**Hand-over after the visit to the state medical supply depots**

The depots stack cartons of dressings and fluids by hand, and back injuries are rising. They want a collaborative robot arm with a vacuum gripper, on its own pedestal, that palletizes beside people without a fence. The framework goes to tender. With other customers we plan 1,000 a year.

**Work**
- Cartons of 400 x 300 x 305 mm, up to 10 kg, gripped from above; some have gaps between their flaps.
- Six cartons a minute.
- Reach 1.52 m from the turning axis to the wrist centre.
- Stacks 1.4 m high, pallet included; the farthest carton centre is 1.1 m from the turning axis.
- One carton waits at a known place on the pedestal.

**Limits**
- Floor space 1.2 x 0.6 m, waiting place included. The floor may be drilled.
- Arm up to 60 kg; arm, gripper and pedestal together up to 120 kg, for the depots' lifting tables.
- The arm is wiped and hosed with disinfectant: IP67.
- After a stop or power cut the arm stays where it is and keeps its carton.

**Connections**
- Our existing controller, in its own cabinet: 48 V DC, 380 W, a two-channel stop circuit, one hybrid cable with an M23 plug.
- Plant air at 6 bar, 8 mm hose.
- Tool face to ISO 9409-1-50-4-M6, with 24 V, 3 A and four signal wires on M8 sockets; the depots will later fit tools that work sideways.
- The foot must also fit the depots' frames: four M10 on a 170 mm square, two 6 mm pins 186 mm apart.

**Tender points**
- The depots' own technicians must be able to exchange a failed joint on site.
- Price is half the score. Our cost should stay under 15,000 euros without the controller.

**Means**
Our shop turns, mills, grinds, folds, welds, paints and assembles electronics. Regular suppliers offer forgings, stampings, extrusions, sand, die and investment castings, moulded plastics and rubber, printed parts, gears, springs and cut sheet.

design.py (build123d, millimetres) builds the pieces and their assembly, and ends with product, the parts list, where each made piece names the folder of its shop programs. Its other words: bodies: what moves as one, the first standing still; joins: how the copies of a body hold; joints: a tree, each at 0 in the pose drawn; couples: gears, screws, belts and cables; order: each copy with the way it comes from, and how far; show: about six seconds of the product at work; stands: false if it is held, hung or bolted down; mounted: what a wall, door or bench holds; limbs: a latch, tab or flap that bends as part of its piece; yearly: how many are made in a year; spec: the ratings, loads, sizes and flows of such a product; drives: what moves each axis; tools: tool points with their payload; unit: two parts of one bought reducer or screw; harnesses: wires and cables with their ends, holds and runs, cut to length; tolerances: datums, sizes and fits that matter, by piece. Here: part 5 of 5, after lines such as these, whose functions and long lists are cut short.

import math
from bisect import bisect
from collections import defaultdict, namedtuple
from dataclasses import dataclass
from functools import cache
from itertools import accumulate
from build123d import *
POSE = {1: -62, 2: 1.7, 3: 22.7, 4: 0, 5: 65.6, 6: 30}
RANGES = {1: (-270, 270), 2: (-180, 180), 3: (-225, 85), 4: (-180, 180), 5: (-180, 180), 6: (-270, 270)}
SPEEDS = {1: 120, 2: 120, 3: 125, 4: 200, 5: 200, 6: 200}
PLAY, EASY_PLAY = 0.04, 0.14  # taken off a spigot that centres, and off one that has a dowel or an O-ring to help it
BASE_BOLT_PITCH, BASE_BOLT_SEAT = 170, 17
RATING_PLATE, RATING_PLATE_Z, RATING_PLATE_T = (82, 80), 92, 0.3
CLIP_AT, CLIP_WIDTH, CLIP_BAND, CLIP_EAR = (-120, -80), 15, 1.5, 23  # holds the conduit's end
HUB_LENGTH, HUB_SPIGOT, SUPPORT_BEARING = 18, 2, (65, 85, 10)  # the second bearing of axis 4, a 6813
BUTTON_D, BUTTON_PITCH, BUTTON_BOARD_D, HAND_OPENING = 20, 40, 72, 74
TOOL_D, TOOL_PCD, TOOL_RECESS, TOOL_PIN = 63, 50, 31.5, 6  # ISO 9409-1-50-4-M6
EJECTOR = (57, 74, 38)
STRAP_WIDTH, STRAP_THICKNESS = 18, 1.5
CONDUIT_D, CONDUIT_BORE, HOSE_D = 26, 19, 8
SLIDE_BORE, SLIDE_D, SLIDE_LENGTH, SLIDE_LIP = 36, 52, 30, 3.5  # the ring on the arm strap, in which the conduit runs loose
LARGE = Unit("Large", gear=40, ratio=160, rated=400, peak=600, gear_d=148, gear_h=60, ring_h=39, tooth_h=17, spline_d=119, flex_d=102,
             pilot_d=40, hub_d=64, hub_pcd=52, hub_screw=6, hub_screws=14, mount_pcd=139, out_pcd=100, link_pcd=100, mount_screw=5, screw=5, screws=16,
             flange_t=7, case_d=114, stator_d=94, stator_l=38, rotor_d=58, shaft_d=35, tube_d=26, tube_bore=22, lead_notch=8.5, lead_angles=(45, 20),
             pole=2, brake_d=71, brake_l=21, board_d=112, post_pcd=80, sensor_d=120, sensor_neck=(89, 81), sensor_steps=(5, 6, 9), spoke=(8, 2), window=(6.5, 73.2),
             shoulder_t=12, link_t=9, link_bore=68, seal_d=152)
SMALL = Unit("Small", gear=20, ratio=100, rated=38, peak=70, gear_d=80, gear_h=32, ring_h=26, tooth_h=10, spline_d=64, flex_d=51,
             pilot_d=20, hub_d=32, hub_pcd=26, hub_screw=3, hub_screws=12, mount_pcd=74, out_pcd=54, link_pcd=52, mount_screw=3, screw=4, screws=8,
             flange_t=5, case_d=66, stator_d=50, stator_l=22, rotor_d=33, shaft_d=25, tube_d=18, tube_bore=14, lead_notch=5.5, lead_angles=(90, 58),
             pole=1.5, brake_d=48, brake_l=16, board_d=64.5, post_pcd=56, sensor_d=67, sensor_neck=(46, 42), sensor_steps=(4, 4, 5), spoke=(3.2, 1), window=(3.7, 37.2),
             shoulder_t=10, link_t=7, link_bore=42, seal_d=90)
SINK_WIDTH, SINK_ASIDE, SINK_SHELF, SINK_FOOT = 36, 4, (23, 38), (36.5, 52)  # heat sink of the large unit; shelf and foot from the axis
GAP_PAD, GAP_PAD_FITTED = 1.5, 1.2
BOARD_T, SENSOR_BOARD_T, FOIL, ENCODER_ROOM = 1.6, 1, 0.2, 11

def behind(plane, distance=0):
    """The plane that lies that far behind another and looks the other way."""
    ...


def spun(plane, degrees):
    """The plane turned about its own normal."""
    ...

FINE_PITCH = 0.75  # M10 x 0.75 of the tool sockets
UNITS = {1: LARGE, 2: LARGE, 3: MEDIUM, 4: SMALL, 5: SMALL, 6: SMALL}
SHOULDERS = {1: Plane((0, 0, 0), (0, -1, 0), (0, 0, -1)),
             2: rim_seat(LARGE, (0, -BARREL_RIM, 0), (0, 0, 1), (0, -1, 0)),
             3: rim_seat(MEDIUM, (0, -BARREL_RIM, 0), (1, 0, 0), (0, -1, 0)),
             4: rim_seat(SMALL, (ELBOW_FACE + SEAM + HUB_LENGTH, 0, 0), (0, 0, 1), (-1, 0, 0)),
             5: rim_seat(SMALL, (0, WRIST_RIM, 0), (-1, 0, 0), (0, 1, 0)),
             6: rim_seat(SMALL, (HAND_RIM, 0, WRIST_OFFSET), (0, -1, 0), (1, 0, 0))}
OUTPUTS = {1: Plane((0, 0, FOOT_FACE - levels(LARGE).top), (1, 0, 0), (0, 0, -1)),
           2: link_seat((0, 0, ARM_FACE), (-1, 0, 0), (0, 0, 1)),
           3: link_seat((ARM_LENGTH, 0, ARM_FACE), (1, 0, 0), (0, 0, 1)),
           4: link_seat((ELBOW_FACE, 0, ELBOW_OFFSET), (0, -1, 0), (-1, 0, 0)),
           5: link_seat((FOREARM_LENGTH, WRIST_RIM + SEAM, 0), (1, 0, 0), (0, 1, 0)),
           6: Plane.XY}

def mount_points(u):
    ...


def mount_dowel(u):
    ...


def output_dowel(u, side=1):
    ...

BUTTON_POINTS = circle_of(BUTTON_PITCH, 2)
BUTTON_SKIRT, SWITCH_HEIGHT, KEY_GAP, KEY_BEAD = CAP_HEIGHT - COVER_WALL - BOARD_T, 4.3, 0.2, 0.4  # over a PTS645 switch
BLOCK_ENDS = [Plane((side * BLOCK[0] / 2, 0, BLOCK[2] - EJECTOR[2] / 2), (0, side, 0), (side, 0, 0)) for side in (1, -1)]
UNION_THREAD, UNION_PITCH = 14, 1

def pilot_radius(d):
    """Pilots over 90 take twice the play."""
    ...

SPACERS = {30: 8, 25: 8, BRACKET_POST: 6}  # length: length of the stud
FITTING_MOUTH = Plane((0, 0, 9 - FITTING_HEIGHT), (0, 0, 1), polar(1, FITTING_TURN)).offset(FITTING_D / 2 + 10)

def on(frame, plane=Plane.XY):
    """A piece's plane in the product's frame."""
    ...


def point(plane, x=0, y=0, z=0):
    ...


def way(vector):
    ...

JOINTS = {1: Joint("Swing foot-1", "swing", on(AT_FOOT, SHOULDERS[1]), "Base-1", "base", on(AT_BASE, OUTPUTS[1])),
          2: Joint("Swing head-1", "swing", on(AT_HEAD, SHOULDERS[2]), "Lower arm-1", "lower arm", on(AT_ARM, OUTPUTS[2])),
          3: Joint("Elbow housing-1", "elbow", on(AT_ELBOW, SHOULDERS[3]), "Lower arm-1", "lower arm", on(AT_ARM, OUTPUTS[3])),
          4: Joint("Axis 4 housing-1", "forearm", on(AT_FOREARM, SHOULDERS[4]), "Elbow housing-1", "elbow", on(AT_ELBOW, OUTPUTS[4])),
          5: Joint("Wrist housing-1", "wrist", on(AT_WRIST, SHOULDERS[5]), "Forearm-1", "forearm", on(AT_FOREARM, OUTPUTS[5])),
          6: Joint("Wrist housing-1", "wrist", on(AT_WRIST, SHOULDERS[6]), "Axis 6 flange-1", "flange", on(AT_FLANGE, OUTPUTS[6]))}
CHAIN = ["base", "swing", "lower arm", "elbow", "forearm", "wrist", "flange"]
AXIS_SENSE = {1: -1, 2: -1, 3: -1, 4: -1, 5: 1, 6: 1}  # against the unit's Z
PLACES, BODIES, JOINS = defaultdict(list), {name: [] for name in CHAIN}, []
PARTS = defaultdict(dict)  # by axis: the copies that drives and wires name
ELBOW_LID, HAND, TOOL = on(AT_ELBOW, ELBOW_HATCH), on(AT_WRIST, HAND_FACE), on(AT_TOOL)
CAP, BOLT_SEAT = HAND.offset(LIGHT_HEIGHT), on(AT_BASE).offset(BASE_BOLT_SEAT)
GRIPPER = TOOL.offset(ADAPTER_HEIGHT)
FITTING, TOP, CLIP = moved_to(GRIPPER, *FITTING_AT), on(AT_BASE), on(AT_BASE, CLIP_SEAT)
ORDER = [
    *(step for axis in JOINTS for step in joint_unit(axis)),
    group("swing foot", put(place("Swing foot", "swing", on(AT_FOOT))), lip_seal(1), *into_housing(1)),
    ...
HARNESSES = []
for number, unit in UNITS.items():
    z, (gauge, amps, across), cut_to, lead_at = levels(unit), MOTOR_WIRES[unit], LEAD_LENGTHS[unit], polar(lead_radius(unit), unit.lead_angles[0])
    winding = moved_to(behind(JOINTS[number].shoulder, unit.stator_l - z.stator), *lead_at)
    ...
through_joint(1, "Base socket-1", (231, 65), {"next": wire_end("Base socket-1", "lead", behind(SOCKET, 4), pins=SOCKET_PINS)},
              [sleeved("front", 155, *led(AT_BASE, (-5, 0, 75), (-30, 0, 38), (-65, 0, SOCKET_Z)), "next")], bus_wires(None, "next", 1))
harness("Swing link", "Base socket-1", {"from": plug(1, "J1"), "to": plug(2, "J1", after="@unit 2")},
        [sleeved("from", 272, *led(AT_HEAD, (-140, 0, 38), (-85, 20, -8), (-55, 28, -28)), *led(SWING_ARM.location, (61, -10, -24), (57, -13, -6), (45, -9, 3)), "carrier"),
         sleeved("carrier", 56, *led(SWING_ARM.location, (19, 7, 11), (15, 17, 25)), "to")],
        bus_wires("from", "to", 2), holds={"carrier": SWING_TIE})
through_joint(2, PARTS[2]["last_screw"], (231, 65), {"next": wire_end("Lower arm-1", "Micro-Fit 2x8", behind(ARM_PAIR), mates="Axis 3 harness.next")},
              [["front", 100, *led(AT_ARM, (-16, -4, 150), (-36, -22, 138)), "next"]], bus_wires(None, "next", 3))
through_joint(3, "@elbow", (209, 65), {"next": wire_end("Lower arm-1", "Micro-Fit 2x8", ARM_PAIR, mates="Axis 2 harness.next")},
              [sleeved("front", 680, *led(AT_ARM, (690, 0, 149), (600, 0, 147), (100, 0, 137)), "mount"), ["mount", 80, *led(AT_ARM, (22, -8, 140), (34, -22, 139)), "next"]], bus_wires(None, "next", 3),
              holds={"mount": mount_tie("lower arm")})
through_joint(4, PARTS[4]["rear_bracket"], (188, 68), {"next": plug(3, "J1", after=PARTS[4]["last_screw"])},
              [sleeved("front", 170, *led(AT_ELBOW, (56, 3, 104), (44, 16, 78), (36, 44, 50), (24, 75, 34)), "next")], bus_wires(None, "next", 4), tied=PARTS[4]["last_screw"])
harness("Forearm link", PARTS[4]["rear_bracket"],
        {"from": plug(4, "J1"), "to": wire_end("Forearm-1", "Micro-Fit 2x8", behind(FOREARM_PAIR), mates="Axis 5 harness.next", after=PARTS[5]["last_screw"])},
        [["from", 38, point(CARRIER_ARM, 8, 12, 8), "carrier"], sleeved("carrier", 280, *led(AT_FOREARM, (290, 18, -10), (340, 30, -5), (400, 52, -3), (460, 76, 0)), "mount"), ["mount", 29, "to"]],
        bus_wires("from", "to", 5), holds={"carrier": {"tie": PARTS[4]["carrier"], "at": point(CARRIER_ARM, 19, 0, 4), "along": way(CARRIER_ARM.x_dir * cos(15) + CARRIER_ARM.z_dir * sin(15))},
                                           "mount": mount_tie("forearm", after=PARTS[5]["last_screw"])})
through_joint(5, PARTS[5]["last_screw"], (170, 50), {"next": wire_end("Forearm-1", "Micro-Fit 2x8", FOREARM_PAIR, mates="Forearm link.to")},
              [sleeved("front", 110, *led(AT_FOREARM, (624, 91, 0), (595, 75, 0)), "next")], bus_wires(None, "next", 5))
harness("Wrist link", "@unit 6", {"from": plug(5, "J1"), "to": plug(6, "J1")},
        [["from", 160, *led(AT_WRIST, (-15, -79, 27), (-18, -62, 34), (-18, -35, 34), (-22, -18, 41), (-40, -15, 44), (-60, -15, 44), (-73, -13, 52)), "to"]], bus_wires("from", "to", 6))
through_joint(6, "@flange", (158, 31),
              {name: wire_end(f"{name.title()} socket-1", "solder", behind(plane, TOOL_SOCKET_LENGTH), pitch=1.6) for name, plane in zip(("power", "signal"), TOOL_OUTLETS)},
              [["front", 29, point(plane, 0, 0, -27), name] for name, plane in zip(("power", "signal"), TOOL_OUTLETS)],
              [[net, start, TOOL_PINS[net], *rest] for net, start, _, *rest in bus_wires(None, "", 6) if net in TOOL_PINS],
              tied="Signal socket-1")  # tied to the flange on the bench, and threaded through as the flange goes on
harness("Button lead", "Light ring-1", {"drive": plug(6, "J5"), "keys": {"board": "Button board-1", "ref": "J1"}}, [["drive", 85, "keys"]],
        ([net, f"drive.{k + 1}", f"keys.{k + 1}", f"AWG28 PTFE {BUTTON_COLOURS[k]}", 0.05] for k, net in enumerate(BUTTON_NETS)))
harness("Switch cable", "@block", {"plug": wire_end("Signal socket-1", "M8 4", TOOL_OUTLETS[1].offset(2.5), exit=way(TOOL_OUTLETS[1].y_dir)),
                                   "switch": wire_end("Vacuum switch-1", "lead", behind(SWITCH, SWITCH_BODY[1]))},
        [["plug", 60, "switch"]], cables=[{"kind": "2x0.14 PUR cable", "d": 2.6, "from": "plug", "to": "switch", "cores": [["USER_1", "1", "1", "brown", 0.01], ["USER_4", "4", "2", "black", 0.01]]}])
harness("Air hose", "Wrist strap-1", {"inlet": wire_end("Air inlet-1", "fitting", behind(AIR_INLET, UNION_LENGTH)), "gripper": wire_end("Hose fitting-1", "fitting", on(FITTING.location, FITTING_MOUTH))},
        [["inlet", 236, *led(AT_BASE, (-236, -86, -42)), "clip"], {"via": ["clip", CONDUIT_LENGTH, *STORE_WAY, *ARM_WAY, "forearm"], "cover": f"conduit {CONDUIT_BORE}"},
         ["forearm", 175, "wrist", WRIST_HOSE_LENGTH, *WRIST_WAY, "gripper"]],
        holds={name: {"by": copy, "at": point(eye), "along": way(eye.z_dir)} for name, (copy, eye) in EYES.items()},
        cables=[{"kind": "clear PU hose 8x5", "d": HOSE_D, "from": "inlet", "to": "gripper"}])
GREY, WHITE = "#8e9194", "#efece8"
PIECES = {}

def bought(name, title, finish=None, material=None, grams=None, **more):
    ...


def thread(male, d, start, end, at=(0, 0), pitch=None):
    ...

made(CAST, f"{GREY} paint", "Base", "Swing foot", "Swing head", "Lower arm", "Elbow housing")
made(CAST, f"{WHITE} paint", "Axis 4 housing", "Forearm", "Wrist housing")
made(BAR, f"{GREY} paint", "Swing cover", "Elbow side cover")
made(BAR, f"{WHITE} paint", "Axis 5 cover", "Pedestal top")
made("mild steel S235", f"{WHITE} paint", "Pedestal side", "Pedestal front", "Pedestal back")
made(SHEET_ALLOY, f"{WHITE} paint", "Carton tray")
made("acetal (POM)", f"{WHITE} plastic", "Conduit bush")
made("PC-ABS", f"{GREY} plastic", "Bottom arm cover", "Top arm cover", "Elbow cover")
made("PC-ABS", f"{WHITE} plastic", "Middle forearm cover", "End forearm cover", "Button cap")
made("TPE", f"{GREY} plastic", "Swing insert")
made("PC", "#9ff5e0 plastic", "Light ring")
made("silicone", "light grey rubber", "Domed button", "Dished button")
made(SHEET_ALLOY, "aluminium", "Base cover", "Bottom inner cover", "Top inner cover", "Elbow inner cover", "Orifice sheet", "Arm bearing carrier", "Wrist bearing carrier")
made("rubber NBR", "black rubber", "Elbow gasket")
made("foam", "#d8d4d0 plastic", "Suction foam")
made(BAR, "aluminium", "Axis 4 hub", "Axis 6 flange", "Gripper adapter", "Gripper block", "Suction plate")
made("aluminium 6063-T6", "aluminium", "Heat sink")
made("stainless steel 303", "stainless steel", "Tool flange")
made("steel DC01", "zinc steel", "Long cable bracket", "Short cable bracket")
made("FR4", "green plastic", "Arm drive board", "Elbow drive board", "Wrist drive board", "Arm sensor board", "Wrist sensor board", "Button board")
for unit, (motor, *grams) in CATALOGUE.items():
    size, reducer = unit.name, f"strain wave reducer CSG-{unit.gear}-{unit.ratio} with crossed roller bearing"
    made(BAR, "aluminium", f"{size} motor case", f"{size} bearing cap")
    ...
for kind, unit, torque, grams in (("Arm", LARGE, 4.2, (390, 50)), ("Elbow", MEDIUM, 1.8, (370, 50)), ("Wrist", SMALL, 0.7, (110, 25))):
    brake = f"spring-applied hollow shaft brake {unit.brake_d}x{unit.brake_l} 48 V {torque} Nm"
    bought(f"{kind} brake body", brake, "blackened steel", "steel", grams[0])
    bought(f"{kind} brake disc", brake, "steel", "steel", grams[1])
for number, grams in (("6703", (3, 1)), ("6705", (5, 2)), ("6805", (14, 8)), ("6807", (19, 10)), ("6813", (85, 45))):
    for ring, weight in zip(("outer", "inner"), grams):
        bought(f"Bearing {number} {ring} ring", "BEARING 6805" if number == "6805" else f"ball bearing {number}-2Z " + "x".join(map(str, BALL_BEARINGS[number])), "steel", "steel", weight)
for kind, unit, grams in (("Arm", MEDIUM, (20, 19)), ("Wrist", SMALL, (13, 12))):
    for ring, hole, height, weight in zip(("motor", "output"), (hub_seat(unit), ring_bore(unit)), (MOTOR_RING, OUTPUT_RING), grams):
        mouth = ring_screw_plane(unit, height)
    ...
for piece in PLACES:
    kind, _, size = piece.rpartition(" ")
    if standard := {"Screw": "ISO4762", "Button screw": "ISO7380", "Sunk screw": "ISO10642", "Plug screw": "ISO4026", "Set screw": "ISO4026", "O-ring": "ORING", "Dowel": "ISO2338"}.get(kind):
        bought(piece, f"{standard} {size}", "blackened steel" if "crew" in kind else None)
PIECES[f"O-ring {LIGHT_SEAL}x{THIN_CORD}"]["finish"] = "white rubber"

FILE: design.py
for length, stud in SPACERS.items():
    bought(f"Spacer M3x{length}", f"hexagon spacer M3 x {length}, male and female", "brass", "brass", threads=[thread(True, 3, 0, -stud), thread(False, 3, length, length - 6)])
bought("Tapping screw", "TAPPING 2.9x9.5")
bought("Base bolt", "ISO4762 M10x35", "blackened steel")
bought("Base washer", "steel washer 23x10.5x2.5", "zinc steel", "steel")
bought("Base socket", "M23 hybrid flange receptacle, angled, 16 contacts", "nickel", "zinc", 110)
bought("Power socket", "M8 panel socket, 3 pins, 30 V 3 A", "nickel", "brass", 5, threads=[thread(True, 10, 0, -8, pitch=FINE_PITCH)])
bought("Signal socket", "M8 panel socket, 4 pins, 30 V 0.5 A", "nickel", "brass", 5, threads=[thread(True, 10, 0, -8, pitch=FINE_PITCH)])
bought("Ejector", "multistage vacuum ejector with open silencer, 6 bar, 340 l/min", "#3f464b plastic", "PA6", 190)
bought("Hose fitting", "push-in swivel elbow 90 degrees, G1/8, for hose 8", "black plastic", "brass", 20, threads=[thread(True, 9.73, 0, 7)])
bought("Inlet nut", f"panel lock nut M{UNION_THREAD}x{UNION_PITCH}", "nickel", "brass", threads=[thread(False, UNION_THREAD, 0, 4, pitch=UNION_PITCH)])
bought("Clinch nut", "CLINCH M6")
bought("Conduit clip", f"P-clip {CONDUIT_D} x {CLIP_WIDTH} for M6", "zinc steel", "steel", 18)
bought("Vacuum switch", "vacuum switch M5, closes at -0.25 bar, 24 V 0.1 A", "black plastic", "PA6", 15, threads=[thread(True, 5, 0, 6)])
bought("Gap pad", f"self-adhesive insulating thermal pad {SINK_WIDTH} x {SINK_SHELF[1] - SINK_SHELF[0]} x {GAP_PAD}, 3 W/mK", "light grey rubber", "silicone", 2)
bought("Tie mount", "screw-on cable tie mount for M3", "black plastic", "PA6", 1)
bought("Rating plate", f"self-adhesive polyester rating plate {RATING_PLATE[0]} x {RATING_PLATE[1]}", f"{WHITE} plastic", "PET")
bought("Air inlet", "push-in bulkhead union for hose 8", "nickel", "brass", 30, threads=[thread(True, UNION_THREAD, 0, -16, pitch=UNION_PITCH)])
bought("Carton", "carton 400 x 300 x 305", "#b39473 paint", "card", 450, prop=True)
for piece, length in (("Arm strap", 550), ("Forearm strap", 450), ("Wrist strap", 400)):
    bought(piece, f"hook-and-loop hose strap {STRAP_WIDTH} x {length}", "black fabric", "fabric")
bought("Slide ring", f"slide ring {SLIDE_BORE}x{SLIDE_D}x{SLIDE_LENGTH}", "black plastic", "PA6")

def register_and_pin(face, d, z, pin, screws=()):
    """Datum A is the face that seats, and B the register, z above that face; the dowel hole and the screw holes lie in that face."""
    register = point(face, d / 2, 0, z)
    zones = [(register, REGISTER_ZONE[d > 90]), (point(face, *pin, -2), PIN_ZONE[d > 90]), *((point(face, *p, -2), SCREW_ZONE) for p in screws)]
    return {"general": "ISO 2768-mK", "datums": [point(face, -pin[0], -pin[1]), register], "features": [{"at": at, "position": zone} for at, zone in zones]}


REGISTER_ZONE, PIN_ZONE, SCREW_ZONE = (0.025, 0.04), (0.015, 0.025), 0.15  # tolerances of position, with a register up to 90 across and with a larger one
TOLERANCES = {"Elbow housing": register_and_pin(behind(OUTPUTS[4]), SUPPORT_BEARING[0], 1.5, *output_dowel(SMALL, -1)),
              "Axis 4 hub": register_and_pin(Plane.XY.offset(HUB_LENGTH), SUPPORT_BEARING[0] - PLAY, -1.5, *output_dowel(SMALL)),
              "Tool flange": register_and_pin(Plane.XY, TOOL_RECESS, -3, (TOOL_PCD / 2, 0)),
              "Gripper adapter": register_and_pin(behind(Plane.XY), TOOL_RECESS - PLAY, 3, (TOOL_PCD / 2, 0)),
              "Swing foot": register_and_pin(SHOULDERS[1], LARGE.case_d, -3, *mount_dowel(LARGE), mount_points(LARGE)),
              "Swing head": register_and_pin(SHOULDERS[2], LARGE.case_d, -3, *mount_dowel(LARGE), mount_points(LARGE)),
              "Large motor case": register_and_pin(spun(behind(Plane.XY), 180), 2 * pilot_radius(LARGE.case_d), 1.5, *mount_dowel(LARGE), mount_points(LARGE))}

ARM_GRAMS, GRIPPER_GRAMS, PEDESTAL_GRAMS = 51000, 3000, 53000  # the gripper's and the pedestal's masses are estimates

product = {
    "name": "Six-axis collaborative palletizing robot arm, 10 kg, 1.52 m, with vacuum gripper",
    "yearly": 1000,
    "pieces": PIECES,
    "bodies": BODIES,
    "joins": JOINS,
    "joints": [*({"name": f"axis {k}", "type": "hinge", "on": CHAIN[k - 1], "moves": CHAIN[k], "at": point(j.shoulder, z=UNITS[k].flange_t + UNITS[k].ring_h / 2),
                  "axis": way(j.shoulder.z_dir * AXIS_SENSE[k]), "range": [round(end - POSE[k], 1) for end in RANGES[k]]} for k, j in JOINTS.items()),
               *({"name": f"rotor {k}", "type": "hinge", "on": j.housing_body, "moves": f"rotor {k}", "at": point(j.shoulder), "axis": way(j.shoulder.z_dir * AXIS_SENSE[k])}
                 for k, j in JOINTS.items())],
    # A cup turns against its rotor.
    "couples": [{"follows": f"rotor {k}", "drive": f"axis {k}", "ratio": -u.ratio if outward else u.ratio,
                 "between": [PARTS[k]["wave"], PARTS[k]["flexspline" if outward else "spline"]], "unit": True}
                for k, u in UNITS.items() for outward in [JOINTS[k].link_body == CHAIN[k]]],
    #                                                  axes 1, 2     axis 3    axes 4 to 6
    # Weight at full stretch, 10 kg and gripper, Nm       386          158          20
    # Motor without end, at 75 % efficiency, Nm           408          168          41
    # Gear's limits for mean and peak torque, Nm       586, 841     281, 484      64, 107
    # Brake, Nm                                           672          288          70
    # Peak back EMF between lines at top speed, V          42           40          39
    "drives": [{"joint": f"axis {k}", "by": [PARTS[k]["stator"], PARTS[k]["rotor"]], "rated": u.rated, "peak": u.peak, "speed": SPEEDS[k], "brake": True} for k, u in UNITS.items()],
    "tools": [{"on": "Tool flange-1", "at": point(TOOL), "payload_kg": 10}],
    "limbs": [{"name": f"{kind.lower()} key", "of": f"{kind} button-1", "box": [[-3, -3, SWITCH_HEIGHT], [3, 3, BUTTON_SKIRT]],
               "at": point(CAP, x + BUTTON_D / 2 + 1, y, BOARD_T + BUTTON_SKIRT), "axis": way(-CAP.y_dir), "range": [0, 3]} for kind, (x, y) in zip(("Domed", "Dished"), BUTTON_POINTS)],
    "tolerances": TOLERANCES,
    "harnesses": HARNESSES,
    "order": ORDER,
    "show": [{"move": {"axis 1": 105, "axis 3": 12, "axis 5": -12, "axis 6": -10}, "seconds": 1.1},
             {"move": {"axis 2": -8, "axis 3": -4, "axis 5": 12}, "seconds": 0.5},
             {"move": {"axis 1": -166, "axis 6": 80}, "seconds": 2.6},
             {"move": {"axis 2": 0, "axis 3": 15, "axis 5": -15}, "seconds": 0.7},
             {"move": {"axis 2": -6, "axis 3": -4, "axis 4": -12, "axis 5": 10}, "seconds": 0.6},
             {"move": {"axis 1": 0, "axis 2": 0, "axis 3": 0, "axis 4": 0, "axis 5": 0, "axis 6": 0}, "seconds": 1.7}],
    "stands": False,
    "mounted": ["Pedestal side-1", "Pedestal side-2"],
    "spec": {"grams": ARM_GRAMS + GRIPPER_GRAMS + PEDESTAL_GRAMS, "volts": 48, "watts": 380, "ip": 67, "mates": [["Tool flange-1", f"PCD {TOOL_PCD}"], ["Base-1", f"holes {BASE_BOLT_PITCH}"]],
             "flows": [{"of": "air", "bar": 6, "bore": 3, "in": point(on(FITTING.location, FITTING_MOUTH), z=-2), "out": point(on(GRIPPER.location, end), 0, 9, EJECTOR[0] - 2)} for end in BLOCK_ENDS]},
}
